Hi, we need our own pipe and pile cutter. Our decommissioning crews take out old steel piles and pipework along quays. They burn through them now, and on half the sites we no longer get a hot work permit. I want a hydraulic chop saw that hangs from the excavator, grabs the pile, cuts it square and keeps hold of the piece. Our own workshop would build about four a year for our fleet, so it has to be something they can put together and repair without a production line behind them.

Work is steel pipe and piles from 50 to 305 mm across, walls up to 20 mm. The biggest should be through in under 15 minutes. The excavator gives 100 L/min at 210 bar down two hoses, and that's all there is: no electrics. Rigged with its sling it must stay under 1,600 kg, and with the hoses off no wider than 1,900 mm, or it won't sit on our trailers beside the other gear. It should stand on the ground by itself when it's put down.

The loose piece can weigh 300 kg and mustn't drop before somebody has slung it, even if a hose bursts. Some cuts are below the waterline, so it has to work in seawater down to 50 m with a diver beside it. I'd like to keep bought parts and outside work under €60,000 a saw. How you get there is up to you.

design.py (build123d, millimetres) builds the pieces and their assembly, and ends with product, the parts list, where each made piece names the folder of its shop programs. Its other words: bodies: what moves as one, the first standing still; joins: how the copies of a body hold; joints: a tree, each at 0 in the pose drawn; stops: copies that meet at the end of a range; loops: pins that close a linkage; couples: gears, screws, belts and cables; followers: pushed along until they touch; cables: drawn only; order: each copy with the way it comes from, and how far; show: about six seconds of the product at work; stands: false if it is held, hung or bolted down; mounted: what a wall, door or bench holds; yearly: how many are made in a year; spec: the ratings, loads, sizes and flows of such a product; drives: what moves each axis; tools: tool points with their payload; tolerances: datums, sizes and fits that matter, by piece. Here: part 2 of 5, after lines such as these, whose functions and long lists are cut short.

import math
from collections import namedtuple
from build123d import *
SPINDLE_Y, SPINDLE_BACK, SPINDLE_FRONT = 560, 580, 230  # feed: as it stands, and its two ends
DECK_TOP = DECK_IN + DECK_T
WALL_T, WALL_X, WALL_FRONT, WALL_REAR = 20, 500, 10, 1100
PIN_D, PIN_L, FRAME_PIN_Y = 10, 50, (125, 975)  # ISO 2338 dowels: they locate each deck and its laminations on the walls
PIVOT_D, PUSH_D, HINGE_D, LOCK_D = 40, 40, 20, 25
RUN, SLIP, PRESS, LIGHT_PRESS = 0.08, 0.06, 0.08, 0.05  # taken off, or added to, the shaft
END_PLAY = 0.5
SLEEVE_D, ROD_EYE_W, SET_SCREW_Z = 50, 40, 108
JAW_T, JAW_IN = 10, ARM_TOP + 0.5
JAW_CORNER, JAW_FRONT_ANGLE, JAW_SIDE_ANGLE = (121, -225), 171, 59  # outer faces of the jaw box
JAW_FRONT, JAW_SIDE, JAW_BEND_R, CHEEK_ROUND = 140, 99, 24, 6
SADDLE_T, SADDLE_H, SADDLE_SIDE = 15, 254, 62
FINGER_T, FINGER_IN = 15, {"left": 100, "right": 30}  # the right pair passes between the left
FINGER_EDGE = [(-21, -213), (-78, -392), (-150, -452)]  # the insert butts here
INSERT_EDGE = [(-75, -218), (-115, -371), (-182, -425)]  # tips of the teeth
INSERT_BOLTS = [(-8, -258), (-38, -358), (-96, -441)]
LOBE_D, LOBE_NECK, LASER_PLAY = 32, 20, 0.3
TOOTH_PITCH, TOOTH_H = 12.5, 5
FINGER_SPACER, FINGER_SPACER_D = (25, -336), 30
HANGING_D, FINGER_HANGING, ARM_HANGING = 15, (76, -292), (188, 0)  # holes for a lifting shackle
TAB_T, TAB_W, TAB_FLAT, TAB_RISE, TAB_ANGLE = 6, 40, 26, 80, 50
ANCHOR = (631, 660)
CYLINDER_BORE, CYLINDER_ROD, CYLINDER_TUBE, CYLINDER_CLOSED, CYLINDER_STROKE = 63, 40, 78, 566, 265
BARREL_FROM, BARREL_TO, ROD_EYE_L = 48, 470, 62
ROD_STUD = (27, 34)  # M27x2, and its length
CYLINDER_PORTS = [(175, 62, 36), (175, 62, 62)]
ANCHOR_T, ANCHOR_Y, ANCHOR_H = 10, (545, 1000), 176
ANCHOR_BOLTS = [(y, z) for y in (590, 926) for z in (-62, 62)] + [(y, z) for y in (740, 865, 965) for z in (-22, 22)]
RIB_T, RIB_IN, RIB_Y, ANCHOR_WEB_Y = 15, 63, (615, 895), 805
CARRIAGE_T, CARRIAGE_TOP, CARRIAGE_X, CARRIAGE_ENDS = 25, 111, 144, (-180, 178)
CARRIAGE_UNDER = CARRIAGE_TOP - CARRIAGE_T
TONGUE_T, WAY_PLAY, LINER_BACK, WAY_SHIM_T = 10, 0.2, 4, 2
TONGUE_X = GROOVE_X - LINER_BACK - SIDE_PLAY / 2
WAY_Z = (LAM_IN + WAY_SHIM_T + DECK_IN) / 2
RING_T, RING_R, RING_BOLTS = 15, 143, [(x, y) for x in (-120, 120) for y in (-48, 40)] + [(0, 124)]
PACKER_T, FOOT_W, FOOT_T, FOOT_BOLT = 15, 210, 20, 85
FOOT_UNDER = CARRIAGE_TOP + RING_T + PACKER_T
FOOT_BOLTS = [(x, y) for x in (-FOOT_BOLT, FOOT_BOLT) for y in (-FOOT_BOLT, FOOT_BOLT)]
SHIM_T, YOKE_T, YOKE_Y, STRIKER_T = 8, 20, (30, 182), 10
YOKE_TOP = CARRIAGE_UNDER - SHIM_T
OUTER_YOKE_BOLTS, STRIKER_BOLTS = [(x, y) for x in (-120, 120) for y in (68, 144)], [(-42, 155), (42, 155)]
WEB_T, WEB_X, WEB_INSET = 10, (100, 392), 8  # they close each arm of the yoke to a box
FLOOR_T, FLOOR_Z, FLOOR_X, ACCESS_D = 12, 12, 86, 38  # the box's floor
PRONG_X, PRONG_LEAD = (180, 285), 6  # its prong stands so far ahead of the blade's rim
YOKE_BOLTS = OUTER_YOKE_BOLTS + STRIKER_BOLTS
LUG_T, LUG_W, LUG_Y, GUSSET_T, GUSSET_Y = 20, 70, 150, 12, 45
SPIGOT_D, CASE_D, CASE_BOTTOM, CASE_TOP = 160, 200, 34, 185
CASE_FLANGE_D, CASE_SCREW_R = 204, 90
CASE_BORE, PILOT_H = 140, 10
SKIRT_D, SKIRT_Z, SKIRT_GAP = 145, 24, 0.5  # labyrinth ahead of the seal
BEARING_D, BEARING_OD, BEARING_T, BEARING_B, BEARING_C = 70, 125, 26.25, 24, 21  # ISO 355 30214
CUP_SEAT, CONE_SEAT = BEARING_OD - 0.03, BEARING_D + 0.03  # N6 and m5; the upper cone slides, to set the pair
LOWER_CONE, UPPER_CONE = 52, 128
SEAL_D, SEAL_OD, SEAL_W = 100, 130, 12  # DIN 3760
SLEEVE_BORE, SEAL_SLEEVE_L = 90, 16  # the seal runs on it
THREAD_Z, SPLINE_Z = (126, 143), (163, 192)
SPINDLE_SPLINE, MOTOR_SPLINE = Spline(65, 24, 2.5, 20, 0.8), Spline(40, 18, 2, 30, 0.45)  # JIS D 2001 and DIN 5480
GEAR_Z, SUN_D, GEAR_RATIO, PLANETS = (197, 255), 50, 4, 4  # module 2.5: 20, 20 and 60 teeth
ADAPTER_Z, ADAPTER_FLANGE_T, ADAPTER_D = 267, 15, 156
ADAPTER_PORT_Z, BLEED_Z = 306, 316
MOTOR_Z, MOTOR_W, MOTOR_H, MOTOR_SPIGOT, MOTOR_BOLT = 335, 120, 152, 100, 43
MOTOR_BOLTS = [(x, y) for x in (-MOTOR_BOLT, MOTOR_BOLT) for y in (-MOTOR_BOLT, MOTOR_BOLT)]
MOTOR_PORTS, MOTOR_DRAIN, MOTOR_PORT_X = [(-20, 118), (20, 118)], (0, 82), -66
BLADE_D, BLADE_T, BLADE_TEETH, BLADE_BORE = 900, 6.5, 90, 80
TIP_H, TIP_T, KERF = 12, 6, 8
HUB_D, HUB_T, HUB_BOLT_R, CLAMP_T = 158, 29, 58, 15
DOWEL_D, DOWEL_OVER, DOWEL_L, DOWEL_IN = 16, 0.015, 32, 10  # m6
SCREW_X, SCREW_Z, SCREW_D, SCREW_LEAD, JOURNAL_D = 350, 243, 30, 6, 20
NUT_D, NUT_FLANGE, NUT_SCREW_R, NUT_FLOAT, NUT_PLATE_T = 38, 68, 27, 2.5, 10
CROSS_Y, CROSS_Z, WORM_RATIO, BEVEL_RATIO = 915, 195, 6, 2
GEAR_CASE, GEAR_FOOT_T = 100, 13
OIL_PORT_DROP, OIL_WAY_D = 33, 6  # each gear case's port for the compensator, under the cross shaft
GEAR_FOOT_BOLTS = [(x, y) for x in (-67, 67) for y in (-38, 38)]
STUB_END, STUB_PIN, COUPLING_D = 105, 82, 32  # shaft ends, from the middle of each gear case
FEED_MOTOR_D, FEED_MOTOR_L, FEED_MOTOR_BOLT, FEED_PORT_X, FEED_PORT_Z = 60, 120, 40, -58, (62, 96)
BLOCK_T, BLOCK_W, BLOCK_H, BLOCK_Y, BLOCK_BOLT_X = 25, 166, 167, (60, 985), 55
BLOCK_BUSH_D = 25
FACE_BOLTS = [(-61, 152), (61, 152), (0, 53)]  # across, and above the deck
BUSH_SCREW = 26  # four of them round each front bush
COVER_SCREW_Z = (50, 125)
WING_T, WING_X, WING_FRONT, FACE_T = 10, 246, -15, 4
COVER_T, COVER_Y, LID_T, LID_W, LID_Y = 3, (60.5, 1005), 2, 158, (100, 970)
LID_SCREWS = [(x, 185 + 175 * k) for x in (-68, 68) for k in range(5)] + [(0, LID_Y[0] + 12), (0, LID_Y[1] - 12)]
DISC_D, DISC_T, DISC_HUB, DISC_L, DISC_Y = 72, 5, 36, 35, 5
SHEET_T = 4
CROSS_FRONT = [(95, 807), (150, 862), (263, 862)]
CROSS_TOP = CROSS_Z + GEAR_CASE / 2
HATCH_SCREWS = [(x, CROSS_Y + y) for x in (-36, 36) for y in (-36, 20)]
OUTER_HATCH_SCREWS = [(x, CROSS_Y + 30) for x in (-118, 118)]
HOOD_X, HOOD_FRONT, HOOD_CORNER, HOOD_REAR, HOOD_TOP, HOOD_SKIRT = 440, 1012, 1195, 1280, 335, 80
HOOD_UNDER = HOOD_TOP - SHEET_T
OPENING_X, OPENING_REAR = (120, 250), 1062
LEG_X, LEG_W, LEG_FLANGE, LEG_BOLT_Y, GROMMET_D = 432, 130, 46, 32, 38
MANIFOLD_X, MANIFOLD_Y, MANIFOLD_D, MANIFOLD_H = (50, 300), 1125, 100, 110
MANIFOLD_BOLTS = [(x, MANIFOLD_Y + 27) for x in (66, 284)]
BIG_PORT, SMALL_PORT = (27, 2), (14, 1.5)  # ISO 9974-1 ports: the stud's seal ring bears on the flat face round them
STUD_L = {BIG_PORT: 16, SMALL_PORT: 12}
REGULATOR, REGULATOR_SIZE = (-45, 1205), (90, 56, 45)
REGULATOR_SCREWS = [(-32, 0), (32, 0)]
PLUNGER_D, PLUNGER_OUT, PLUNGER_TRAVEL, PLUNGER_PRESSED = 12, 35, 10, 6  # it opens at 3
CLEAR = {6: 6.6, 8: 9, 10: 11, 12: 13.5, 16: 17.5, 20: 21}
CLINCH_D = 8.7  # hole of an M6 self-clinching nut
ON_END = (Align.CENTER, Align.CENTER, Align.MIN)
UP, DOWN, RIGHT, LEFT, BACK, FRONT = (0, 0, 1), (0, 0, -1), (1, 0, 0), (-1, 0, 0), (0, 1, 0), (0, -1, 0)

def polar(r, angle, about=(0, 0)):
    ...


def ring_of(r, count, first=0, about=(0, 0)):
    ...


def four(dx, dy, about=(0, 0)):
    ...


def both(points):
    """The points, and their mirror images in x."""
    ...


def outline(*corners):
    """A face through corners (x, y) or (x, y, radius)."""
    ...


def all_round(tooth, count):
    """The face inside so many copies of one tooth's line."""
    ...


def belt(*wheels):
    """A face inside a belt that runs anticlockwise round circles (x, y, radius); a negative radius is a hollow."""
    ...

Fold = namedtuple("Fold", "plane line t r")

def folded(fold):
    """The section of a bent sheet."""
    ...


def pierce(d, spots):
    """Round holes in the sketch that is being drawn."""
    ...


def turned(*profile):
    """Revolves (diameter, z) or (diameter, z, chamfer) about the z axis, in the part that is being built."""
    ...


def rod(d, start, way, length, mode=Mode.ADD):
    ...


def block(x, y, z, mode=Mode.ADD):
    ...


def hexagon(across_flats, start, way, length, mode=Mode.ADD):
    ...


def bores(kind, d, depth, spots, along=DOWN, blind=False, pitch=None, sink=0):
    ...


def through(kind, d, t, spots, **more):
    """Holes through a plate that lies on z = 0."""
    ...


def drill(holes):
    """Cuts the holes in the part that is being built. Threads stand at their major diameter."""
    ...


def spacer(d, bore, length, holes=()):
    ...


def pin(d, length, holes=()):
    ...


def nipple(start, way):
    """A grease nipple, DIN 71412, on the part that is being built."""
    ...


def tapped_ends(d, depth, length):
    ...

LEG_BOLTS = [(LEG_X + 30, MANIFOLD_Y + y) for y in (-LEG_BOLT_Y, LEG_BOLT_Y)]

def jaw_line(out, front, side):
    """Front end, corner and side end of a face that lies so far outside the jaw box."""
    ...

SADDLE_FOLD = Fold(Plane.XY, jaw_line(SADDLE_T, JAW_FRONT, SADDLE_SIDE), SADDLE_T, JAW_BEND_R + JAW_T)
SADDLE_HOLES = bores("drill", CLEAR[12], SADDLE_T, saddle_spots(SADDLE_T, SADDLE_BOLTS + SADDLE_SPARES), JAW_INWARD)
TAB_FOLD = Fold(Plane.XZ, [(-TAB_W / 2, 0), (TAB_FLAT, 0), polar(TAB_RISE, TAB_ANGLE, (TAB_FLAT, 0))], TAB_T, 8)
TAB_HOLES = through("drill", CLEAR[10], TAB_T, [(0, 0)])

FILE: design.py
def make_lock_tab():
    """The handle by which the locking pin is drawn."""
    with BuildPart() as tab:
        extrude(folded(TAB_FOLD), amount=TAB_W / 2, both=True)
        ends = tab.edges().filter_by(lambda e: abs(e.length - TAB_T) < 1e-3 and not TAB_FLAT / 2 < e.center().X < TAB_FLAT + 10)
        fillet(ends, TAB_W / 2 - 3)
        drill(TAB_HOLES)
    return tab.part


def make_saddle():
    with BuildPart() as saddle:
        extrude(folded(SADDLE_FOLD), amount=SADDLE_H / 2, both=True)
        drill(SADDLE_HOLES)
    return saddle.part


def lobes(grow):
    """Three dovetail lobes on the insert, which lie in pockets of the finger."""
    with BuildSketch() as shapes:
        for spot, k in zip(INSERT_BOLTS, (0, 0, 1)):
            (x0, y0), (x1, y1) = FINGER_EDGE[k:k + 2]
            with Locations(Location(spot, math.degrees(math.atan2(y1 - y0, x1 - x0)) - 90)):
                Circle(LOBE_D / 2 + grow)
                Rectangle(32, LOBE_NECK + 2 * grow, align=(Align.MIN, Align.CENTER))
    return shapes.sketch


def make_finger():
    front, corner, side = jaw_line(SADDLE_T, JAW_FRONT, SADDLE_SIDE - 10)
    tail = polar(12, JAW_SIDE_ANGLE - 90, side)
    with BuildPart() as finger:
        with BuildSketch():
            add(outline(front, *FINGER_EDGE[1:], (-138, -478, 10), (-68, -494, 45), (0, -424, 60), (92, -306, 60), (149, -231, 60), (*tail, 5), side,
                        (*corner, JAW_BEND_R + JAW_T + SADDLE_T)))
            add(lobes(LASER_PLAY), mode=Mode.SUBTRACT)
            pierce(CLEAR[16], [FINGER_SPACER])
            pierce(HANGING_D, [FINGER_HANGING])
        extrude(amount=FINGER_T)
    return finger.part


INSERT_HOLES = through("drill", CLEAR[12], FINGER_T, INSERT_BOLTS)


def make_insert():
    teeth = []
    for a, b in zip(INSERT_EDGE, INSERT_EDGE[1:]):
        count = round(math.dist(a, b) / TOOTH_PITCH)
        step = (Vector(*b) - Vector(*a)) / count
        root = step / 2 + Vector(-step.Y, step.X).normalized() * TOOTH_H
        for k in range(count):
            tip = Vector(*a) + step * k
            teeth += [(tip.X, tip.Y), ((tip + root).X, (tip + root).Y, 1)]
    butt = [jaw_line(SADDLE_T, JAW_FRONT, 0)[0], *FINGER_EDGE[1:]]
    butt[0] = tuple(a + (b - a) * 0.09 for a, b in zip(butt[0], butt[1]))  # clear of the saddle's weld
    with BuildPart() as insert:
        with BuildSketch():
            add(outline(*teeth, INSERT_EDGE[-1], *reversed(butt)))
            add(lobes(0))
        extrude(amount=FINGER_T)
        drill(INSERT_HOLES)
    return insert.part


WIDE_SPACER_HOLES = tapped_ends(16, 28, 2 * FINGER_IN["left"])
NARROW_SPACER_HOLES = bores("tap", 16, 2 * FINGER_IN["right"], [(0, 0, 2 * FINGER_IN["right"])])


def make_wide_spacer():
    return pin(FINGER_SPACER_D, 2 * FINGER_IN["left"], WIDE_SPACER_HOLES)


def make_narrow_spacer():
    return pin(FINGER_SPACER_D, 2 * FINGER_IN["right"], NARROW_SPACER_HOLES)


# ================================================================ clamp cylinders
ANCHOR_FACE = WALL_X + WALL_T / 2 + ANCHOR_T
ANCHOR_PIN_L = 2 * (RIB_IN + RIB_T) + 0.5
ANCHOR_PIN_HOLES = tapped_ends(12, 24, ANCHOR_PIN_L)
RIB_HOLES = through("ream", PUSH_D, RIB_T, [ANCHOR])


def make_anchor_plate():
    with BuildPart() as plate:
        with BuildSketch():
            with Locations((sum(ANCHOR_Y) / 2, 0)):
                RectangleRounded(ANCHOR_Y[1] - ANCHOR_Y[0], ANCHOR_H, 58)
            pierce(CLEAR[16], ANCHOR_BOLTS)
        extrude(amount=ANCHOR_T)
    return plate.part


def make_anchor_rib():
    with BuildPart() as rib:
        with BuildSketch():
            add(belt((ANCHOR_FACE, RIB_Y[1], 0), (ANCHOR_FACE, RIB_Y[0], 0), (*ANCHOR, 38), (ANCHOR_FACE + 20, RIB_Y[1] - 8, 8)))
        extrude(amount=RIB_T)
        drill(RIB_HOLES)
    return rib.part


def make_anchor_web():
    with BuildPart() as web:
        with BuildSketch():
            add(outline((0, 10 - RIB_IN), (10, -RIB_IN), (60, -RIB_IN), (60, RIB_IN), (10, RIB_IN), (0, RIB_IN - 10)))
        extrude(amount=ANCHOR_T)
    return web.part


def make_anchor_pin():
    return pin(PUSH_D - RUN, ANCHOR_PIN_L, ANCHOR_PIN_HOLES)


def make_anchor_sleeve():
    return spacer(SLEEVE_D, PUSH_D + 0.5, RIB_IN - ROD_EYE_W / 2 - 1)


def ports(size, spots, along):
    """Tapped ports of a bought unit."""
    return bores("tap", size[0], STUD_L[size] + size[1], spots, along, pitch=size[1])


BARREL_HOLES = ports(SMALL_PORT, CYLINDER_PORTS, RIGHT)


def make_right_barrel():
    """Rear pin along z, rod toward +x; the valve block and its two pipes lie on the outer side."""
    with BuildPart() as barrel:
        rod(CYLINDER_TUBE, (BARREL_FROM, 0, 0), RIGHT, BARREL_TO - BARREL_FROM)
        chamfer(barrel.edges().filter_by(GeomType.CIRCLE), 3)
        Cylinder(PUSH_D / 2 + 12, ROD_EYE_W)
        block((0, BARREL_FROM), (-22, 22), (-ROD_EYE_W / 2, ROD_EYE_W / 2))
        block((CYLINDER_PORTS[0][0], 325), (28, 80), (18, 78))
        hexagon(24, (325, 60, 48), RIGHT, 22)
        rod(14, (347, 60, 48), RIGHT, 22)
        for port, tee in ((80, 225), (420, 275)):
            rod(26, (port, 30, 0), BACK, 36)
            rod(12, (min(port, tee), 55, 0), RIGHT, abs(port - tee))
            block((tee - 13, tee + 13), (43, 67), (-13, 18))
        nipple((0, PUSH_D / 2 + 11, 0), BACK)
        Cylinder(PUSH_D / 2 + 0.05, ROD_EYE_W, mode=Mode.SUBTRACT)
        rod(CYLINDER_BORE, (70, 0, 0), RIGHT, CYLINDER_STROKE + 50 + END_PLAY, Mode.SUBTRACT)
        rod(CYLINDER_ROD + 0.1, (70, 0, 0), RIGHT, BARREL_TO, Mode.SUBTRACT)
        drill(BARREL_HOLES)
    return barrel.part


def make_left_barrel():
    with BuildPart() as barrel:
        add(mirror(make_right_barrel(), about=Plane.XY, mode=Mode.PRIVATE))
    return barrel.part


def make_cylinder_rod():
    """Drawn in."""
    with BuildPart() as part:
        rod(CYLINDER_BORE - 0.1, (70, 0, 0), RIGHT, 50)
        rod(CYLINDER_ROD, (70, 0, 0), RIGHT, CYLINDER_CLOSED - ROD_EYE_L - 70)
        rod(ROD_STUD[0], (CYLINDER_CLOSED - ROD_EYE_L, 0, 0), RIGHT, ROD_STUD[1])
    return part.part


def make_rod_eye():
    with BuildPart() as eye:
        block((-ROD_EYE_L, 0), (-21, 21), (-ROD_EYE_W / 2, ROD_EYE_W / 2))
        Cylinder(SLEEVE_D / 2 + 2, ROD_EYE_W)
        nipple((-35, 21, 0), BACK)
        Cylinder(PUSH_D / 2, ROD_EYE_W, mode=Mode.SUBTRACT)
        rod(ROD_STUD[0], (-ROD_EYE_L, 0, 0), RIGHT, ROD_STUD[1] + 2, Mode.SUBTRACT)
    return eye.part


# ================================================================ carriage
CARRIAGE_HOLES = through("tap", 16, CARRIAGE_T, FOOT_BOLTS + YOKE_BOLTS) + through("tap", 12, CARRIAGE_T, RING_BOLTS)
RING_HOLES = through("drill", CLEAR[12], RING_T, RING_BOLTS)
YOKE_HOLES = through("drill", CLEAR[16], YOKE_T, YOKE_BOLTS)
NUT_SCREWS = ring_of(NUT_SCREW_R, 4, 45)
LUG_HOLES = through("drill", 6 + 2 * NUT_FLOAT, LUG_T, NUT_SCREWS)
NUT_PLATE_HOLES = through("tap", 6, NUT_PLATE_T, [(x, y) for x, y in NUT_SCREWS if x > 0])
TONGUE_Z = [WAY_Z - CARRIAGE_UNDER + s * TONGUE_T / 2 for s in (-1, 1)]  # both faces are milled
YOKE_X = SCREW_X + LUG_W / 2 + 12


def carriage_blank(stock=0):
    """stock is left for the mill, on the tongues and in the bore."""
    front, rear = CARRIAGE_ENDS
    with BuildPart() as blank:
        with BuildSketch():
            add(outline(*both([(55, -FOOT_W / 2, 20), (CARRIAGE_X, front, 5), (TONGUE_X + stock, front), (TONGUE_X + stock, rear)])))
            pierce(SPIGOT_D - 2 * stock, [(0, 0)])
        extrude(amount=CARRIAGE_T)
    return blank.part


def make_carriage():
    with BuildPart() as plate:
        add(carriage_blank())
        for x in ((CARRIAGE_X, TONGUE_X), (-TONGUE_X, -CARRIAGE_X)):
            for z in ((0, TONGUE_Z[0]), (TONGUE_Z[1], CARRIAGE_T)):
                block(x, CARRIAGE_ENDS, z, Mode.SUBTRACT)
        drill(CARRIAGE_HOLES)
    return plate.part


def make_carriage_ring():
    with BuildPart() as ring:
        with BuildSketch():
            Circle(RING_R)
            with Locations((0, -FOOT_W / 2 - 3)):
                Rectangle(2 * RING_R, RING_R, align=(Align.CENTER, Align.MAX), mode=Mode.SUBTRACT)
            pierce(SPIGOT_D + 1, [(0, 0)])
            pierce(CLEAR[16], FOOT_BOLTS)
        extrude(amount=RING_T)
        drill(RING_HOLES)
    return ring.part


def foot_plan():
    with BuildSketch() as plan:
        RectangleRounded(FOOT_W, FOOT_W, FOOT_W / 2 - FOOT_BOLT + 2)
    return plan.sketch


def make_foot_packer():
    with BuildPart() as packer:
        with BuildSketch():
            add(foot_plan())
            pierce(SPIGOT_D + 1, [(0, 0)])
            pierce(CLEAR[16], FOOT_BOLTS)
        extrude(amount=PACKER_T)
    return packer.part


def yoke_plan(half):
    with BuildSketch() as plan:
        with Locations((0, sum(YOKE_Y) / 2)):
            RectangleRounded(2 * half, YOKE_Y[1] - YOKE_Y[0], 8)
        Circle(SPIGOT_D / 2 + 4, mode=Mode.SUBTRACT)
    return plan.sketch


def make_yoke():
    """Passes under the guides, and carries a lug up to each feed nut."""
    with BuildPart() as yoke:
        extrude(yoke_plan(YOKE_X), amount=YOKE_T)
        drill(YOKE_HOLES)
    return yoke.part


WEB_H = YOKE_TOP - YOKE_T - FLOOR_Z - FLOOR_T


def make_yoke_web():
    with BuildPart() as web:
        with BuildSketch():
            Rectangle(WEB_X[1] - WEB_X[0], WEB_H, align=(Align.CENTER, Align.MIN))
        extrude(amount=WEB_T)
    return web.part


def make_feed_stop():
    """The floor of the yoke's box, and a prong that runs ahead of the blade, just above it. The prong butts on the shut jaw before the blade can:
    so on any size of work the feed stalls by itself, 5 to 70 mm after the cut is through."""
    (front, rear), (inner, outer) = YOKE_Y, PRONG_X
    with BuildPart() as plate:
        with BuildSketch():
            add(outline((FLOOR_X, rear, 8), (FLOOR_X, front, 8), (inner, -60, 60), (inner, -BLADE_D / 2), (outer, -BLADE_D / 2), (outer, -300, 100),
                        (SCREW_X - 15, front, 40), (YOKE_X, front, 8), (YOKE_X, rear, 8)))
            Circle(BLADE_D / 2 + PRONG_LEAD, mode=Mode.INTERSECT)
            pierce(ACCESS_D, [(x, y) for x, y in OUTER_YOKE_BOLTS if x > 0])
        extrude(amount=FLOOR_T, dir=UP)
    return plate.part


def make_yoke_shim():
    with BuildPart() as shim:
        with BuildSketch():
            add(yoke_plan(CARRIAGE_X - 2))
            pierce(CLEAR[16], YOKE_BOLTS)
        extrude(amount=SHIM_T)
    return shim.part


def make_striker():
    """Presses the home valve when the carriage is right back."""
    (x, y), tip = STRIKER_BOLTS[1], WALL_REAR - PLUNGER_OUT + PLUNGER_PRESSED - SPINDLE_BACK
    with BuildPart() as striker:
        with BuildSketch():
            add(outline(*both([(x + 22, y - 22, 15), (x + 22, y + 25, 15), (15, y + 90, 60), (15, tip, 3)])))
            pierce(CLEAR[16], STRIKER_BOLTS)
        extrude(amount=STRIKER_T)
    return striker.part


def make_nut_lug():
    """The nut's flange pushes on its back. Its holes are wide: the nut finds its screw's line before it is tightened."""
    half, foot = LUG_W / 2, YOKE_TOP - SCREW_Z
    with BuildPart() as lug:
        with BuildSketch():
            add(outline((-half, foot), (half, foot), (half, half, 15), (-half, half, 15)))
            pierce(SCREW_D + 2 * NUT_FLOAT + 1, [(0, 0)])
        extrude(amount=LUG_T)
        drill(LUG_HOLES)
    return lug.part


def make_nut_plate():
    """One on each side of the lead screw takes two of the nut's screws, and floats with them."""
    with BuildPart() as plate:
        with BuildSketch():
            add(outline((10, -30, 3), (LUG_W / 2, -30, 8), (LUG_W / 2, 30, 8), (10, 30, 3)))
            pierce(SCREW_D + 5, [(0, 0)])
        extrude(amount=NUT_PLATE_T)
        drill(NUT_PLATE_HOLES)
    return plate.part


def make_lug_gusset():
    top = SCREW_Z - NUT_FLANGE / 2 - YOKE_TOP
    with BuildPart() as gusset:
        with BuildSketch():
            add(outline((GUSSET_Y, 0), (LUG_Y - 10, 0), (LUG_Y, 10), (LUG_Y, top), (LUG_Y - 20, top, 8), (GUSSET_Y, DECK_TOP + 5 - YOKE_TOP, 8)))
        extrude(amount=GUSSET_T)
    return gusset.part


# ================================================================ spindle
LOWER_CUP, UPPER_CUP = LOWER_CONE + BEARING_T, UPPER_CONE - BEARING_T
CASE_SCREWS, GEAR_PINS = ring_of(CASE_SCREW_R, 8, 22.5), ring_of(CASE_SCREW_R, 4)
HUB_BOLTS, HUB_DOWELS = ring_of(HUB_BOLT_R, 4, 45), ring_of(HUB_BOLT_R, 4)
HUB_TOP = BLADE_T / 2 + HUB_T
FOOT_TOP, GEAR_PIN_IN, ADAPTER_PIN_IN = FOOT_UNDER + FOOT_T, 13, 7
# One set of screws ties adapter, ring gear and housing down on the foot; four heavy spring pins take the ring's torque straight to the foot.
# They give where the bought ring's holes stray, and share the load: 9.6 kN each at the peak, of the 35 that shear one.
FOOT_HOLES = through("tap", 10, FOOT_T, CASE_SCREWS) + through("drill", CLEAR[16], FOOT_T, FOOT_BOLTS)
FOOT_DOWEL_HOLES = bores("ream", PIN_D, GEAR_PIN_IN + 0.5, [(x, y, FOOT_T) for x, y in GEAR_PINS], blind=True)
CASE_HOLES = bores("drill", CLEAR[10], CASE_TOP - FOOT_TOP, [(x, y, CASE_TOP) for x, y in CASE_SCREWS])
CASE_DOWEL_HOLES = bores("ream", PIN_D, CASE_TOP - FOOT_TOP, [(x, y, CASE_TOP) for x, y in GEAR_PINS])
SPINDLE_HOLES = (bores("tap", 16, HUB_T, [(x, y, BLADE_T / 2) for x, y in HUB_BOLTS], UP)
                 + bores("drill", DOWEL_D + 0.25, DOWEL_L - DOWEL_IN - BLADE_T + 1, [(x, y, BLADE_T / 2) for x, y in HUB_DOWELS], UP, blind=True))
CLAMP_HOLES = (bores("drill", CLEAR[16], CLAMP_T, [(x, y, 0) for x, y in HUB_BOLTS], UP)
               + through("drill", 8, CLAMP_T, HUB_DOWELS)  # for a punch; the dowels are shut in between two blind holes
               + bores("ream", DOWEL_D, DOWEL_IN + 0.5, [(x, y, CLAMP_T) for x, y in HUB_DOWELS], blind=True))
ADAPTER_HOLES = (bores("drill", CLEAR[10], ADAPTER_FLANGE_T, [(x, y, ADAPTER_Z) for x, y in CASE_SCREWS], UP)
                 + bores("tap", 12, 25, [(x, y, MOTOR_Z) for x, y in MOTOR_BOLTS], blind=True)
                 + bores("drill", PIN_D + 0.2, ADAPTER_PIN_IN + 1, [(x, y, ADAPTER_Z) for x, y in GEAR_PINS], UP, blind=True)
                 + [h for at, way in (((0, ADAPTER_D / 2, ADAPTER_PORT_Z), FRONT), ((ADAPTER_D / 2, 0, BLEED_Z), LEFT))
                    for h in bores("tap", SMALL_PORT[0], (ADAPTER_D - MOTOR_SPIGOT) / 2 + 1, [at], way, pitch=SMALL_PORT[1])])


def make_spindle_foot():
    with BuildPart() as plate:
        with BuildSketch():
            add(foot_plan())
            pierce(SPIGOT_D + 0.5, [(0, 0)])
        extrude(amount=FOOT_T)
        drill(FOOT_HOLES + FOOT_DOWEL_HOLES)
    return plate.part


O_RING_CORD, O_GROOVE = 3.55, (2.8, 4.8)  # ISO 3601: squeezed 21%, the groove 74% full
O_RINGS = {"Gear": (SPIGOT_D, CASE_TOP + PILOT_H / 2), "Adapter": (SPIGOT_D, ADAPTER_Z - PILOT_H / 2),
           "Motor": (MOTOR_SPIGOT, MOTOR_Z - 5)}  # bore, z


def o_ring_groove(d, z):
    """Cuts it in a spigot of the part that is being built."""
    with BuildSketch(Plane.XY.offset(z)) as groove:
        Circle(d / 2 + 1)
        Circle(d / 2 - O_GROOVE[0], mode=Mode.SUBTRACT)
    extrude(groove.sketch, amount=O_GROOVE[1] / 2, both=True, mode=Mode.SUBTRACT)


def make_spindle_housing():
    spigot, land, top = SPIGOT_D - SLIP, BEARING_OD - 12, CASE_TOP + PILOT_H - 0.5
    with BuildPart() as housing:
        turned((SEAL_OD, CASE_BOTTOM, 1), (SKIRT_D, CASE_BOTTOM), (SKIRT_D, SKIRT_Z, 0.5), (spigot, SKIRT_Z, 2), (spigot, FOOT_TOP),
               (CASE_FLANGE_D, FOOT_TOP, 0.5), (CASE_FLANGE_D, CASE_TOP, 1), (spigot, CASE_TOP), (spigot, top, 1), (CASE_BORE, top, 1),
               (CASE_BORE, UPPER_CONE), (CUP_SEAT, UPPER_CONE, 1), (CUP_SEAT, UPPER_CUP), (land, UPPER_CUP), (land, LOWER_CUP), (CUP_SEAT, LOWER_CUP),
               (CUP_SEAT, CASE_BOTTOM + SEAL_W, 1), (SEAL_OD, CASE_BOTTOM + SEAL_W))
        o_ring_groove(*O_RINGS["Gear"])
        drill(CASE_HOLES + CASE_DOWEL_HOLES)
    return housing.part


def spline_sizes(size):
    """Root and tip diameter, and the tooth's thickness on the pitch circle."""
    thickness = size.module * (math.pi / 2 + 2 * size.shift * math.tan(math.radians(size.angle)))
    return size.d - 2.5 * size.module, size.d - 0.2 * size.module, thickness


def spline(size, grow=0.0):
    (root, tip, thickness), teeth = spline_sizes(size), size.teeth
    pitch_r, angle, radii = size.module * teeth / 2, math.radians(size.angle), (root / 2, (root + tip) / 4, tip / 2)

    def half(r):
        lean = math.acos(pitch_r * math.cos(angle) / r)
        return math.degrees(thickness / 2 / pitch_r + math.tan(angle) - angle - math.tan(lean) + lean + grow / r)

    rising, falling = ([polar(r + grow, s * half(r)) for r in radii] for s in (-1, 1))
    with BuildLine() as tooth:
        ThreePointArc(*rising)
        RadiusArc(rising[2], falling[2], -radii[2] - grow)
        ThreePointArc(*reversed(falling))
        RadiusArc(falling[0], polar(radii[0] + grow, 360 / teeth - half(radii[0])), -radii[0] - grow)
    return all_round(tooth, teeth).rotate(Axis.Z, 180 / teeth)


SPLINE_D, SPLINE_NECK = spline_sizes(SPINDLE_SPLINE)[1], 58
SLEEVE_SEAT, SLEEVE_TOP = SLEEVE_BORE + LIGHT_PRESS, HUB_TOP + SEAL_SLEEVE_L


def spindle_blank(spline_d=SPLINE_D):
    face, step, step_z = BLADE_T / 2, SKIRT_D - 2 * SKIRT_GAP, SKIRT_Z - 2
    with BuildPart() as blank:
        turned((0, face + 10), (BLADE_BORE, face + 10), (BLADE_BORE, face, 1), (HUB_D, face, 1), (HUB_D, step_z, 0.5), (step, step_z),
               (step, HUB_TOP, 1), (SLEEVE_SEAT, HUB_TOP), (SLEEVE_SEAT, SLEEVE_TOP, 1), (84, SLEEVE_TOP), (84, LOWER_CONE), (CONE_SEAT, LOWER_CONE),
               (CONE_SEAT, LOWER_CUP), (BEARING_D, LOWER_CUP + 1), (BEARING_D, THREAD_Z[1], 1.5), (SPLINE_NECK, THREAD_Z[1]),
               (SPLINE_NECK, SPLINE_Z[0]), (spline_d, SPLINE_Z[0]), (spline_d, SPLINE_Z[1], 1), (0, SPLINE_Z[1]))
    return blank.part


def make_spindle():
    with BuildPart() as spindle:
        add(spindle_blank())
        with BuildSketch(Plane.XY.offset(SPLINE_Z[0])):
            Circle(SPLINE_D)
            add(spline(SPINDLE_SPLINE), mode=Mode.SUBTRACT)
        extrude(amount=SPLINE_Z[1] - SPLINE_Z[0], mode=Mode.SUBTRACT)
        drill(SPINDLE_HOLES)
    return spindle.part


def make_seal_sleeve():
    with BuildPart() as sleeve:
        turned((SLEEVE_BORE, 0, 1), (SEAL_D, 0), (SEAL_D, SEAL_SLEEVE_L, 2), (SLEEVE_BORE, SEAL_SLEEVE_L))
    return sleeve.part


def make_clamp_disc():
    """Its spigot centres the blade, so the blade slides in flat between the seats."""
    with BuildPart() as disc:
        spigot, relief, top = BLADE_BORE - SLIP, BLADE_BORE - 1.5, CLAMP_T + BLADE_T + 8
        turned((0, 0), (HUB_D, 0, 2), (HUB_D, CLAMP_T, 0.5), (relief, CLAMP_T), (relief, CLAMP_T + 1), (spigot, CLAMP_T + 1), (spigot, top, 4),
               (0, top))
        drill(CLAMP_HOLES)
    return disc.part


TIP_SEAT = BLADE_D / 2 - TIP_H


def make_blade():
    """As the saw maker sells it: levelled and tensioned, its carbide tips brazed in and then ground true."""
    shoulder = Vector(BLADE_D / 2 - 2, -TIP_T)
    with BuildLine() as tooth:
        Polyline(shoulder, (TIP_SEAT, -TIP_T), (TIP_SEAT, -0.5))  # seat of the tip
        gullet = ThreePointArc((TIP_SEAT, -0.5), (TIP_SEAT - 6, 6), (TIP_SEAT - 2, 14))
        Line(gullet @ 1, shoulder.rotate(Axis.Z, 360 / BLADE_TEETH))
    tip = outline((0, 0), (0, -TIP_T), (TIP_H - 1, -TIP_T), (TIP_H, 0))  # the relief of its sides is left out
    with BuildPart() as blade:
        with BuildSketch():
            add(all_round(tooth, BLADE_TEETH))
            pierce(BLADE_BORE, [(0, 0)])
            pierce(CLEAR[16], HUB_BOLTS)
            pierce(DOWEL_D + 0.3, HUB_DOWELS)
        extrude(amount=BLADE_T / 2, both=True)
        with BuildSketch():
            with PolarLocations(TIP_SEAT, BLADE_TEETH):
                add(tip)
        extrude(amount=KERF / 2, both=True)
    return blade.part


def make_motor_adapter():
    pilot, low, flange = SPIGOT_D - SLIP, ADAPTER_Z - PILOT_H + 0.5, ADAPTER_Z + ADAPTER_FLANGE_T
    with BuildPart() as adapter:
        turned((MOTOR_SPIGOT, ADAPTER_Z + 3, 1), (CASE_BORE, ADAPTER_Z + 3), (CASE_BORE, low, 1), (pilot, low, 1), (pilot, ADAPTER_Z),
               (CASE_FLANGE_D, ADAPTER_Z, 1), (CASE_FLANGE_D, flange, 3), (ADAPTER_D, flange), (ADAPTER_D, MOTOR_Z, 2), (MOTOR_SPIGOT, MOTOR_Z, 1))
        o_ring_groove(*O_RINGS["Adapter"])
        drill(ADAPTER_HOLES)
    return adapter.part


def o_ring_bore(name):
    return math.floor(O_RINGS[name][0] - 2 * O_GROOVE[0])


def make_o_ring(name):
    with BuildPart() as ring:
        Torus((o_ring_bore(name) + O_RING_CORD) / 2, O_RING_CORD / 2)
    return ring.part


PLUG_L = 10


def make_bleed_plug():
    with BuildPart() as plug:
        shank(SMALL_PORT[0], PLUG_L)
        hexagon(7, (0, 0, 0), DOWN, 5, Mode.SUBTRACT)
    return plug.part


def make_bearing_cup():
    """Its back lies on z = 0."""
    with BuildPart() as cup:
        turned((103.3, 0), (BEARING_OD, 0, 1.5), (BEARING_OD, BEARING_C), (115.3, BEARING_C))
    return cup.part


def make_bearing_cone():
    """With its rollers and cage; its back lies at the bearing's full width."""
    front = BEARING_T - BEARING_B
    with BuildPart() as cone:
        turned((BEARING_D, front), (82, front), (82, 4), (105.5, 4), (114.6, 20), (96, 22), (96, BEARING_T), (BEARING_D, BEARING_T, 2))
    return cone.part


def make_spindle_seal():
    with BuildPart() as seal:
        turned((SEAL_D, 0), (SEAL_OD, 0, 1), (SEAL_OD, SEAL_W, 0.5), (SEAL_OD - 7, SEAL_W), (SEAL_OD - 7, 3.5), (SEAL_D + 8, 3.5),
               (SEAL_D + 8, 11), (SEAL_D + 5, 11), (SEAL_D, 8.5), (SEAL_D + 4, 3))
    return seal.part


def make_lock_nut():
    with BuildPart() as nut:
        turned((BEARING_D, 0), (92, 0, 3), (92, 14, 0.5), (BEARING_D, 14))
        with PolarLocations(46, 4):
            Box(7, 8, 14, align=ON_END, mode=Mode.SUBTRACT)
    return nut.part


def make_ring_gear():
    """Its teeth are cut in the case's wall, and left plain here."""
    teeth, low, high = (GEAR_RATIO - 1) * SUN_D + 0.4, CASE_TOP + PILOT_H, ADAPTER_Z - PILOT_H
    with BuildPart() as ring:
        turned((teeth, low), (SPIGOT_D, low), (SPIGOT_D, CASE_TOP, 1), (CASE_D, CASE_TOP, 1), (CASE_D, ADAPTER_Z, 1), (SPIGOT_D, ADAPTER_Z, 1),
               (SPIGOT_D, high), (teeth, high))
        for x, y in GEAR_PINS:
            rod(PIN_D, (x, y, ADAPTER_Z), UP, ADAPTER_PIN_IN)
        drill(bores("drill", CLEAR[10], ADAPTER_Z - CASE_TOP, [(x, y, ADAPTER_Z) for x, y in CASE_SCREWS])
              + bores("ream", PIN_D, GEAR_PIN_IN + 1, [(x, y, CASE_TOP) for x, y in GEAR_PINS], UP, blind=True))
    return ring.part

def make_planet_carrier():
    """Each pin is held in two cheeks."""
    cheek, low, high = CASE_BORE - 6, GEAR_Z[0] - 1, GEAR_Z[1] + 1
    with BuildPart() as carrier:
        turned((0, SPLINE_Z[0]), (84, SPLINE_Z[0], 1), (84, low - 14), (cheek, low - 14, 1), (cheek, low), (0, low))
        for d, spots in ((28, ring_of(SUN_D, PLANETS)), (16, ring_of(cheek / 2 - 10, PLANETS, 180 / PLANETS))):
            for x, y in spots:
                rod(d, (x, y, low), UP, high - low)
        for x, y in ring_of(SUN_D, PLANETS):
            rod(SUN_D - 0.4, (x, y, GEAR_Z[0]), UP, GEAR_Z[1] - GEAR_Z[0])
        turned((60, high), (cheek, high), (cheek, high + 12, 1), (60, high + 12))
        extrude(Plane.XY.offset(SPLINE_Z[0]) * spline(SPINDLE_SPLINE, 0.05), amount=SPLINE_Z[1] - SPLINE_Z[0], dir=UP, mode=Mode.SUBTRACT)
    return carrier.part


MOTOR_SHAFT, MOTOR_SPLINE_Z = MOTOR_SPLINE.d, (272, MOTOR_Z - 11)


def make_sun_gear():
    end, top = MOTOR_SPLINE_Z
    with BuildPart() as sun:
        turned((0, GEAR_Z[0] - 0.5), (SUN_D, GEAR_Z[0] - 0.5, 1), (SUN_D, GEAR_Z[1] + 2), (56, GEAR_Z[1] + 2, 1), (56, top, 1), (0, top))
        extrude(Plane.XY.offset(end - 0.5) * spline(MOTOR_SPLINE, 0.05), amount=top - end + 0.5, dir=UP, mode=Mode.SUBTRACT)
    return sun.part


BLADE_MOTOR_HOLES = ports(BIG_PORT, [(MOTOR_PORT_X, y, z) for y, z in MOTOR_PORTS], RIGHT) + ports(SMALL_PORT, [(MOTOR_PORT_X, *MOTOR_DRAIN)], RIGHT)
MOTOR_BOLT_SEAT = MOTOR_H - 12


def make_blade_motor():
    """Orbital motor: flange, gear set, valve plate and end cover, with ports on its left."""
    with BuildPart() as motor:
        with BuildSketch():
            Rectangle(MOTOR_W, MOTOR_W)
            Circle(77, mode=Mode.INTERSECT)
        extrude(amount=MOTOR_H)
        chamfer(motor.edges().group_by(Axis.Z)[-1], 4)
        for seam in (40, 98):
            with BuildSketch(Plane.XY.offset(seam)):
                Circle(MOTOR_W)
                RectangleRounded(MOTOR_W - 2, MOTOR_W - 2, 26, mode=Mode.SUBTRACT)
            extrude(amount=1.5, mode=Mode.SUBTRACT)
        block((MOTOR_PORT_X, 0), (-40, 40), (66, MOTOR_BOLT_SEAT))
        block((-26, 26), (-45, 45), (MOTOR_H, MOTOR_H + 5))
        rod(MOTOR_SPIGOT - SLIP, (0, 0, 0), DOWN, 10)
        o_ring_groove(MOTOR_SPIGOT, O_RINGS["Motor"][1] - MOTOR_Z)
        with Locations(*[(1.25 * x, 1.25 * y, MOTOR_BOLT_SEAT) for x, y in MOTOR_BOLTS]):
            Box(46, 46, MOTOR_H, align=ON_END, mode=Mode.SUBTRACT)
        drill(bores("drill", 13, MOTOR_BOLT_SEAT, [(x, y, 0) for x, y in MOTOR_BOLTS], UP) + BLADE_MOTOR_HOLES)
        rod(MOTOR_SHAFT + 0.1, (0, 0, -10), UP, 52, Mode.SUBTRACT)
        rod(92, (0, 0, 42), UP, 22, Mode.SUBTRACT)
    return motor.part


def make_blade_motor_shaft():
    end, top = (z - MOTOR_Z for z in MOTOR_SPLINE_Z)
    with BuildPart() as shaft:
        turned((0, top + 0.5), (MOTOR_SHAFT, top + 0.5), (MOTOR_SHAFT, 42.2), (91, 42.2), (91, 63.8), (0, 63.8))
        extrude(Plane.XY.offset(end) * spline(MOTOR_SPLINE), amount=top + 0.5 - end, dir=UP)
    return shaft.part


# ================================================================ feed
SCREW_UP = SCREW_Z - DECK_TOP
BUSH_SCREWS = four(BUSH_SCREW, BUSH_SCREW, (0, SCREW_UP))
BLOCK_HOLES = (through("ream", BLOCK_BUSH_D, BLOCK_T, [(0, SCREW_UP)]) + through("tap", 12, BLOCK_T, FACE_BOLTS)
               + through("tap", 6, BLOCK_T, BUSH_SCREWS)
               + bores("tap", 12, 22, [(s * BLOCK_BOLT_X, 0, BLOCK_T / 2) for s in (-1, 1)], BACK, blind=True)
               + [h for s in (-1, 1) for h in bores("tap", 8, 16, [(s * BLOCK_W / 2, z, BLOCK_T / 2) for z in COVER_SCREW_Z], (-s, 0, 0),
                                                    blind=True)])
WING_Y = BLOCK_Y[0] - WING_T
COVER_X, COVER_H = BLOCK_W / 2 + COVER_T, BLOCK_H + COVER_T
COVER_OPENING = (110, LID_Y[1] - LID_Y[0] - 70)  # under the lid
COVER_SEAM = (-COVER_OPENING[0] / 2, COVER_H)  # the channel is too deep for the brake, so it is welded from two angles
COVER_FOLD = Fold(Plane.XZ.offset(-COVER_Y[0]), [(COVER_X, 0), (COVER_X, COVER_H), COVER_SEAM], COVER_T, 4)
COVER_SIDE_FOLD = COVER_FOLD._replace(line=[COVER_SEAM, (-COVER_X, COVER_H), (-COVER_X, 0)])
COVER_SCREWS = [(y + BLOCK_T / 2, z) for y in BLOCK_Y for z in COVER_SCREW_Z]
COVER_HOLES = bores("drill", CLINCH_D, COVER_T, [(x, y, COVER_H) for x, y in LID_SCREWS if x > COVER_SEAM[0]])
COVER_SIDE_HOLES = bores("drill", CLINCH_D, COVER_T, [(x, y, COVER_H) for x, y in LID_SCREWS if x < COVER_SEAM[0]])


def make_end_block():
    with BuildPart() as end:
        with BuildSketch():
            add(outline(*both([(BLOCK_W / 2, 0), (BLOCK_W / 2, BLOCK_H, 5)])))
        extrude(amount=BLOCK_T)
        drill(BLOCK_HOLES)
    return end.part


def make_screw_bush():
    """Shut in between the wing and the screw's shoulder; its bore closes to size as it is pressed in."""
    return spacer(BLOCK_BUSH_D + LIGHT_PRESS, JOURNAL_D + LIGHT_PRESS, BLOCK_T)


def wing_fold(hand):
    line = [(WING_X + WING_T, WING_FRONT), (WING_X + WING_T, WING_Y), (SCREW_X + COVER_X, WING_Y)]
    return Fold(Plane.XY, [(hand * x, y) for x, y in line][::hand], WING_T, 12)


def wing_holes(hand):
    return (bores("drill", CLEAR[12], WING_T, [(hand * SCREW_X + x, WING_Y, z - BLOCK_H / 2) for x, z in FACE_BOLTS], BACK)
            + bores("drill", CLEAR[6], WING_T, [(hand * SCREW_X + x, WING_Y, z - BLOCK_H / 2) for x, z in BUSH_SCREWS], BACK)
            + bores("drill", JOURNAL_D + 2, WING_T, [(hand * SCREW_X, WING_Y, SCREW_UP - BLOCK_H / 2)], BACK))


def wing(hand):
    """The housing's front plate, bent forward at its inner edge to fend the pipe off."""
    with BuildPart() as plate:
        extrude(folded(wing_fold(hand)), amount=BLOCK_H / 2, both=True)
        fillet(plate.edges().filter_by(Axis.X).group_by(Axis.Y)[0], 12)
        drill(wing_holes(hand))
    return plate.part


def make_right_wing():
    return wing(1)


def make_left_wing():
    return wing(-1)


def make_face_plate():
    with BuildPart() as plate:
        with BuildSketch():
            add(outline(*both([(16, 36, 12), (42, 90, 30), (42, 135, 10), (78, 135, 14), (78, BLOCK_H, 12)])))
            pierce(CLEAR[12], FACE_BOLTS)
            pierce(CLEAR[6], BUSH_SCREWS)
            pierce(JOURNAL_D + 2, [(0, SCREW_UP)])
        extrude(amount=FACE_T)
    return plate.part


def cover_angle(fold, holes):
    with BuildPart() as cover:
        extrude(folded(fold), amount=COVER_Y[1] - COVER_Y[0], dir=BACK)
        with BuildSketch(Plane.XY.offset(BLOCK_H)):
            with Locations((0, sum(LID_Y) / 2)):
                Rectangle(*COVER_OPENING)
        extrude(amount=COVER_T, mode=Mode.SUBTRACT)
        with BuildSketch(Plane.YZ):
            with Locations(*COVER_SCREWS):
                Circle(CLEAR[8] / 2)
            with Locations((CROSS_Y, 0)):
                SlotCenterToCenter(2 * (CROSS_Z - DECK_TOP), COUPLING_D + 8, rotation=90)  # drops over the cross shaft
        extrude(amount=COVER_X, both=True, mode=Mode.SUBTRACT)
        drill(holes)
    return cover.part


def make_feed_cover():
    return cover_angle(COVER_FOLD, COVER_HOLES)


def make_cover_side():
    return cover_angle(COVER_SIDE_FOLD, COVER_SIDE_HOLES)


def make_feed_lid():
    with BuildPart() as lid:
        with BuildSketch():
            with Locations((0, sum(LID_Y) / 2)):
                SlotOverall(LID_Y[1] - LID_Y[0], LID_W, rotation=90)
            pierce(CLEAR[6], LID_SCREWS)
        extrude(amount=LID_T)
    return lid.part


DISC_SCREW_Z, DISC_BORE_Z = 24, 10
DISC_HOLES = bores("tap", 6, (DISC_HUB - JOURNAL_D) / 2 + 1, [(DISC_HUB / 2, 0, DISC_SCREW_Z)], LEFT)


def make_telltale_disc():
    """Turns with its shaft, and shows that the feed runs."""
    with BuildPart() as disc:
        turned((0, 0), (DISC_D, 0, 0.5), (DISC_D, DISC_T, 0.5), (DISC_HUB, DISC_T), (DISC_HUB, DISC_L, 1), (JOURNAL_D, DISC_L, 0.5),
               (JOURNAL_D, DISC_BORE_Z), (0, DISC_BORE_Z))
        drill(DISC_HOLES)
    return disc.part


def oil_ports(*sides):
    return [h for s in sides for h in ports(SMALL_PORT, [(s * GEAR_CASE / 2, 0, -OIL_PORT_DROP)], (-s, 0, 0))]


def gear_case(top, oil_holes):
    """A gear case on its foot, about the cross shaft's axis. It is full of oil, and its ports lead to the gears."""
    half, deck = GEAR_CASE / 2, DECK_TOP - CROSS_Z
    with BuildPart() as case:
        block((-half, half), (-half, half), (deck, top))
        fillet(case.edges().filter_by(Axis.Z), 5)
        with BuildSketch(Plane.XY.offset(deck)):
            RectangleRounded(164, 106, 8)
            pierce(CLEAR[12], GEAR_FOOT_BOLTS)
        extrude(amount=GEAR_FOOT_T)
        rod(JOURNAL_D + 0.02, (-half, 0, 0), RIGHT, GEAR_CASE, Mode.SUBTRACT)
        drill(oil_holes)
        for port in oil_holes:
            rod(OIL_WAY_D, port.at, port.along, half, Mode.SUBTRACT)
        rod(2 * OIL_WAY_D, (0, 0, 0), DOWN, OIL_PORT_DROP + OIL_WAY_D, Mode.SUBTRACT)
    return case.part


WORM_D, WORM_UP = 24, SCREW_Z - CROSS_Z
WHEEL_D = 2 * WORM_UP - WORM_D - 0.5
RIGHT_JACK_HOLES, LEFT_JACK_HOLES, BEVEL_OIL_HOLES = oil_ports(-1), oil_ports(1), oil_ports(1, -1)


def jack_case(oil_holes):
    with BuildPart() as case:
        add(gear_case(WORM_UP + 43, oil_holes))
        rod(WORM_D + 6, (-32, 0, 0), RIGHT, 64, Mode.SUBTRACT)
        rod(WHEEL_D + 4, (0, -16, WORM_UP), BACK, 32, Mode.SUBTRACT)
        rod(52.1, (0, -28.1, WORM_UP), BACK, 56.2, Mode.SUBTRACT)  # seats of the thrust pair
        rod(SCREW_D + 0.1, (0, 0, WORM_UP), FRONT, GEAR_CASE, Mode.SUBTRACT)
    return case.part


def make_right_jack_case():
    return jack_case(RIGHT_JACK_HOLES)


def make_left_jack_case():
    return jack_case(LEFT_JACK_HOLES)


def make_jack_screw():
    """Along z from the worm wheel, which lies between two thrust bearings; thread and teeth are left plain."""
    shoulder, end = CROSS_Y - BLOCK_Y[0] - BLOCK_T - 2, CROSS_Y - DISC_Y - DISC_BORE_Z
    with BuildPart() as screw:
        turned((0, -28), (52, -28), (52, -14), (WHEEL_D, -14, 2), (WHEEL_D, 14, 2), (52, 14), (52, 28), (SCREW_D, 28), (SCREW_D, shoulder, 2),
               (JOURNAL_D - RUN, shoulder), (JOURNAL_D - RUN, end, 1), (0, end))
    return screw.part


NUT_FLANGE_T = 12


def make_jack_nut():
    with BuildPart() as nut:
        turned((SCREW_D + 0.1, -NUT_FLANGE_T), (NUT_FLANGE, -NUT_FLANGE_T, 1), (NUT_FLANGE, 0), (NUT_D, 0), (NUT_D, 34, 1), (SCREW_D + 0.1, 34))
        drill(bores("drill", CLEAR[6], NUT_FLANGE_T, [(x, y, 0) for x, y in NUT_SCREWS]))
    return nut.part


CROSS_PIN_D, CROSS_PIN_L = 6, 30


def make_jack_worm():
    """Along z; the coupling is pinned to its -z end."""
    with BuildPart() as worm:
        d = JOURNAL_D - SLIP
        turned((0, -STUB_END), (d, -STUB_END, 1), (d, -31.8), (WORM_D, -31.8), (WORM_D, 31.8), (d, 31.8), (d, STUB_END + 10, 1), (0, STUB_END + 10))
        rod(CROSS_PIN_D, (-JOURNAL_D, 0, -STUB_PIN), RIGHT, 2 * JOURNAL_D, Mode.SUBTRACT)
    return worm.part


FEED_MOTOR_BOLTS = four(FEED_MOTOR_BOLT, FEED_MOTOR_BOLT)
FEED_SHAFT_D, FEED_SHAFT_L, FEED_SPIGOT = 16, 28, 63
BEVEL_CASE_HOLES = (bores("tap", 8, 15, [(x, y - CROSS_Y, GEAR_CASE / 2) for x, y in HATCH_SCREWS])
                    + bores("tap", 8, 14, [(x, GEAR_CASE / 2, z) for x, z in FEED_MOTOR_BOLTS], FRONT))


def make_bevel_case():
    with BuildPart() as case:
        add(gear_case(GEAR_CASE / 2, BEVEL_OIL_HOLES))
        rod(66, (-32, 0, 0), RIGHT, 64, Mode.SUBTRACT)
        rod(32.1, (0, 0, 0), BACK, GEAR_CASE, Mode.SUBTRACT)
        rod(42.1, (0, GEAR_CASE / 2, 0), FRONT, 14, Mode.SUBTRACT)  # seat of the pinion's bearing
        rod(FEED_SPIGOT, (0, GEAR_CASE / 2, 0), FRONT, 4, Mode.SUBTRACT)
        drill(BEVEL_CASE_HOLES)
    return case.part


def make_bevel_shaft():
    """Along z, with the crown wheel; teeth are left plain."""
    d = JOURNAL_D - SLIP
    with BuildPart() as shaft:
        turned((0, -STUB_END), (d, -STUB_END, 1), (d, -31.8), (64, -31.8), (64, -16.5), (34, -9), (d, -9), (d, 26), (30, 26), (30, 31.8), (d, 31.8),
               (d, STUB_END, 1), (0, STUB_END))
        for z in (-STUB_PIN, STUB_PIN):
            rod(CROSS_PIN_D, (-JOURNAL_D, 0, z), RIGHT, 2 * JOURNAL_D, Mode.SUBTRACT)
    return shaft.part


def make_bevel_pinion():
    """Hollow, on the feed motor's keyed shaft; z counts from the cross shaft."""
    end = GEAR_CASE / 2 - FEED_SHAFT_L
    with BuildPart() as pinion:
        turned((0, 17), (17, 17), (32, 32), (32, 36.1), (42, 36.1), (42, 46), (FEED_SHAFT_D, 46), (FEED_SHAFT_D, end + 4), (0, end + 4))
        block((0, FEED_SHAFT_D / 2 + 2.3), (-2.5, 2.5), (end + 6, GEAR_CASE / 2), Mode.SUBTRACT)
    return pinion.part


FEED_MOTOR_FLANGE = 13
FEED_MOTOR_HOLES = ports(SMALL_PORT, [(FEED_PORT_X, 0, z) for z in FEED_PORT_Z], RIGHT)


def make_feed_motor():
    """Its cross-port relief valve lies on its left, and has the ports."""
    with BuildPart() as motor:
        with BuildSketch():
            RectangleRounded(GEAR_CASE - 2, GEAR_CASE - 2, 9)
            pierce(CLEAR[8], FEED_MOTOR_BOLTS)
        extrude(amount=FEED_MOTOR_FLANGE)
        turned((0, -3.8), (FEED_SPIGOT - SLIP, -3.8, 0.5), (FEED_SPIGOT - SLIP, 0), (FEED_MOTOR_D, 0), (FEED_MOTOR_D, FEED_MOTOR_L, 4),
               (0, FEED_MOTOR_L))
        block((FEED_PORT_X, 0), (-20, 20), (FEED_PORT_Z[0] - 18, FEED_PORT_Z[1] + 18))
        rod(FEED_SHAFT_D + 0.1, (0, 0, -4), UP, 34, Mode.SUBTRACT)
        rod(46, (0, 0, 30), UP, 16, Mode.SUBTRACT)
        drill(FEED_MOTOR_HOLES)
    return motor.part


def make_feed_motor_shaft():
    with BuildPart() as shaft:
        turned((0, 4 - FEED_SHAFT_L), (FEED_SHAFT_D, 4 - FEED_SHAFT_L, 0.5), (FEED_SHAFT_D, 30.2), (45, 30.2), (45, 45.8), (0, 45.8))
        block((0, FEED_SHAFT_D / 2 + 2), (-2.5, 2.5), (7 - FEED_SHAFT_L, -6))
    return shaft.part


COUPLING_FROM = STUB_PIN - 22
COUPLING_L = SCREW_X - 2 * COUPLING_FROM
COUPLING_HOLES = bores("drill", CROSS_PIN_D, COUPLING_D, [(COUPLING_D / 2, 0, z) for z in (22, COUPLING_L - 22)], LEFT)
COUPLING_BORE = STUB_END - COUPLING_FROM + 2


def make_cross_shaft():
    with BuildPart() as shaft:
        turned((0, COUPLING_BORE), (JOURNAL_D, COUPLING_BORE), (JOURNAL_D, 0, 1), (COUPLING_D, 0, 1), (COUPLING_D, COUPLING_L, 1),
               (JOURNAL_D, COUPLING_L, 1), (JOURNAL_D, COUPLING_L - COUPLING_BORE), (0, COUPLING_L - COUPLING_BORE))
        drill(COUPLING_HOLES)
    return shaft.part


CROSS_FOLD = Fold(Plane.XY, both(CROSS_FRONT[::-1])[::-1], SHEET_T, 6)


def make_cross_wall():
    with BuildPart() as wall:
        extrude(folded(CROSS_FOLD), amount=CROSS_TOP - DECK_TOP, dir=UP)
    return wall.part


CROSS_LID_HOLES = through("drill", CLINCH_D, SHEET_T, OUTER_HATCH_SCREWS)


def make_cross_lid():
    (x0, y0), (x1, y1), (x2, y2) = CROSS_FRONT
    with BuildPart() as lid:
        with BuildSketch():
            add(outline(*both([(x0, y0, 10), (x1, y1, 6), (x2, y2), (x2, CROSS_Y + GEAR_CASE / 2, 4)])))
            pierce(CLEAR[8], HATCH_SCREWS)
            pierce(40, [(0, CROSS_Y - 8)])  # oil filler
        extrude(amount=SHEET_T)
        drill(CROSS_LID_HOLES)
    return lid.part


def make_cross_hatch():
    with BuildPart() as hatch:
        with BuildSketch():
            add(outline(*both([(88, 815, 10), (146, 872, 10), (190, 872, 15), (190, CROSS_Y + 44, 15)])))
            pierce(CLEAR[8], HATCH_SCREWS)
            pierce(CLEAR[6], OUTER_HATCH_SCREWS)
        extrude(amount=SHEET_T)
    return hatch.part


# ================================================================ hood and valves
HOOD_SCREWS = [(LEG_X - 24, MANIFOLD_Y + y) for y in (-LEG_BOLT_Y, LEG_BOLT_Y)]
HOOD_HOLES = bores("drill", CLINCH_D, SHEET_T, [(REGULATOR[0] + x, REGULATOR[1] + y, 0) for x, y in REGULATOR_SCREWS])
LEG_FOLD = Fold(Plane.XZ, [(LEG_X - LEG_FLANGE + SHEET_T, HOOD_UNDER - SHEET_T), (LEG_X, HOOD_UNDER - SHEET_T), (LEG_X, DECK_TOP),
                           (LEG_X + LEG_FLANGE, DECK_TOP)], SHEET_T, 6)
LEG_HOLES = (bores("drill", CLEAR[10], SHEET_T, [(x, y - MANIFOLD_Y, DECK_TOP) for x, y in LEG_BOLTS], UP)
             + bores("drill", CLEAR[8], SHEET_T, [(x, y - MANIFOLD_Y, HOOD_UNDER) for x, y in HOOD_SCREWS]))


def hood_fold(grow=0.0):
    return Fold(Plane.YZ, [(HOOD_REAR, grow), (HOOD_FRONT - grow, grow), (HOOD_FRONT - grow, -HOOD_SKIRT)], SHEET_T + 2 * grow, 6 - grow)


def opening(grow):
    left, right = OPENING_X[0] - grow, OPENING_X[1] + grow
    return outline((left, HOOD_FRONT - 10), (right, HOOD_FRONT - 10), (right, OPENING_REAR + grow, 14 + grow), (left, OPENING_REAR + grow, 14 + grow))


def make_hood():
    with BuildPart() as hood:
        extrude(folded(hood_fold()), amount=HOOD_X, both=True)
        with BuildSketch():
            add(outline(*both([(HOOD_X, HOOD_FRONT - 10), (HOOD_X, HOOD_CORNER, 20), (235, HOOD_REAR, 40)])))
            add(opening(0), mode=Mode.SUBTRACT)
            pierce(CLEAR[8], both(HOOD_SCREWS))
            pierce(CLEAR[10], MANIFOLD_BOLTS)
        extrude(amount=-HOOD_SKIRT, mode=Mode.INTERSECT)
        drill(HOOD_HOLES)
    return hood.part


def make_edge_trim():
    with BuildPart() as trim:
        extrude(folded(hood_fold(2.5)), amount=HOOD_X, both=True)
        with BuildSketch():
            add(opening(10))
            add(opening(-3), mode=Mode.SUBTRACT)
        extrude(amount=HOOD_SKIRT, both=True, mode=Mode.INTERSECT)
        add(make_hood(), mode=Mode.SUBTRACT)
    return trim.part
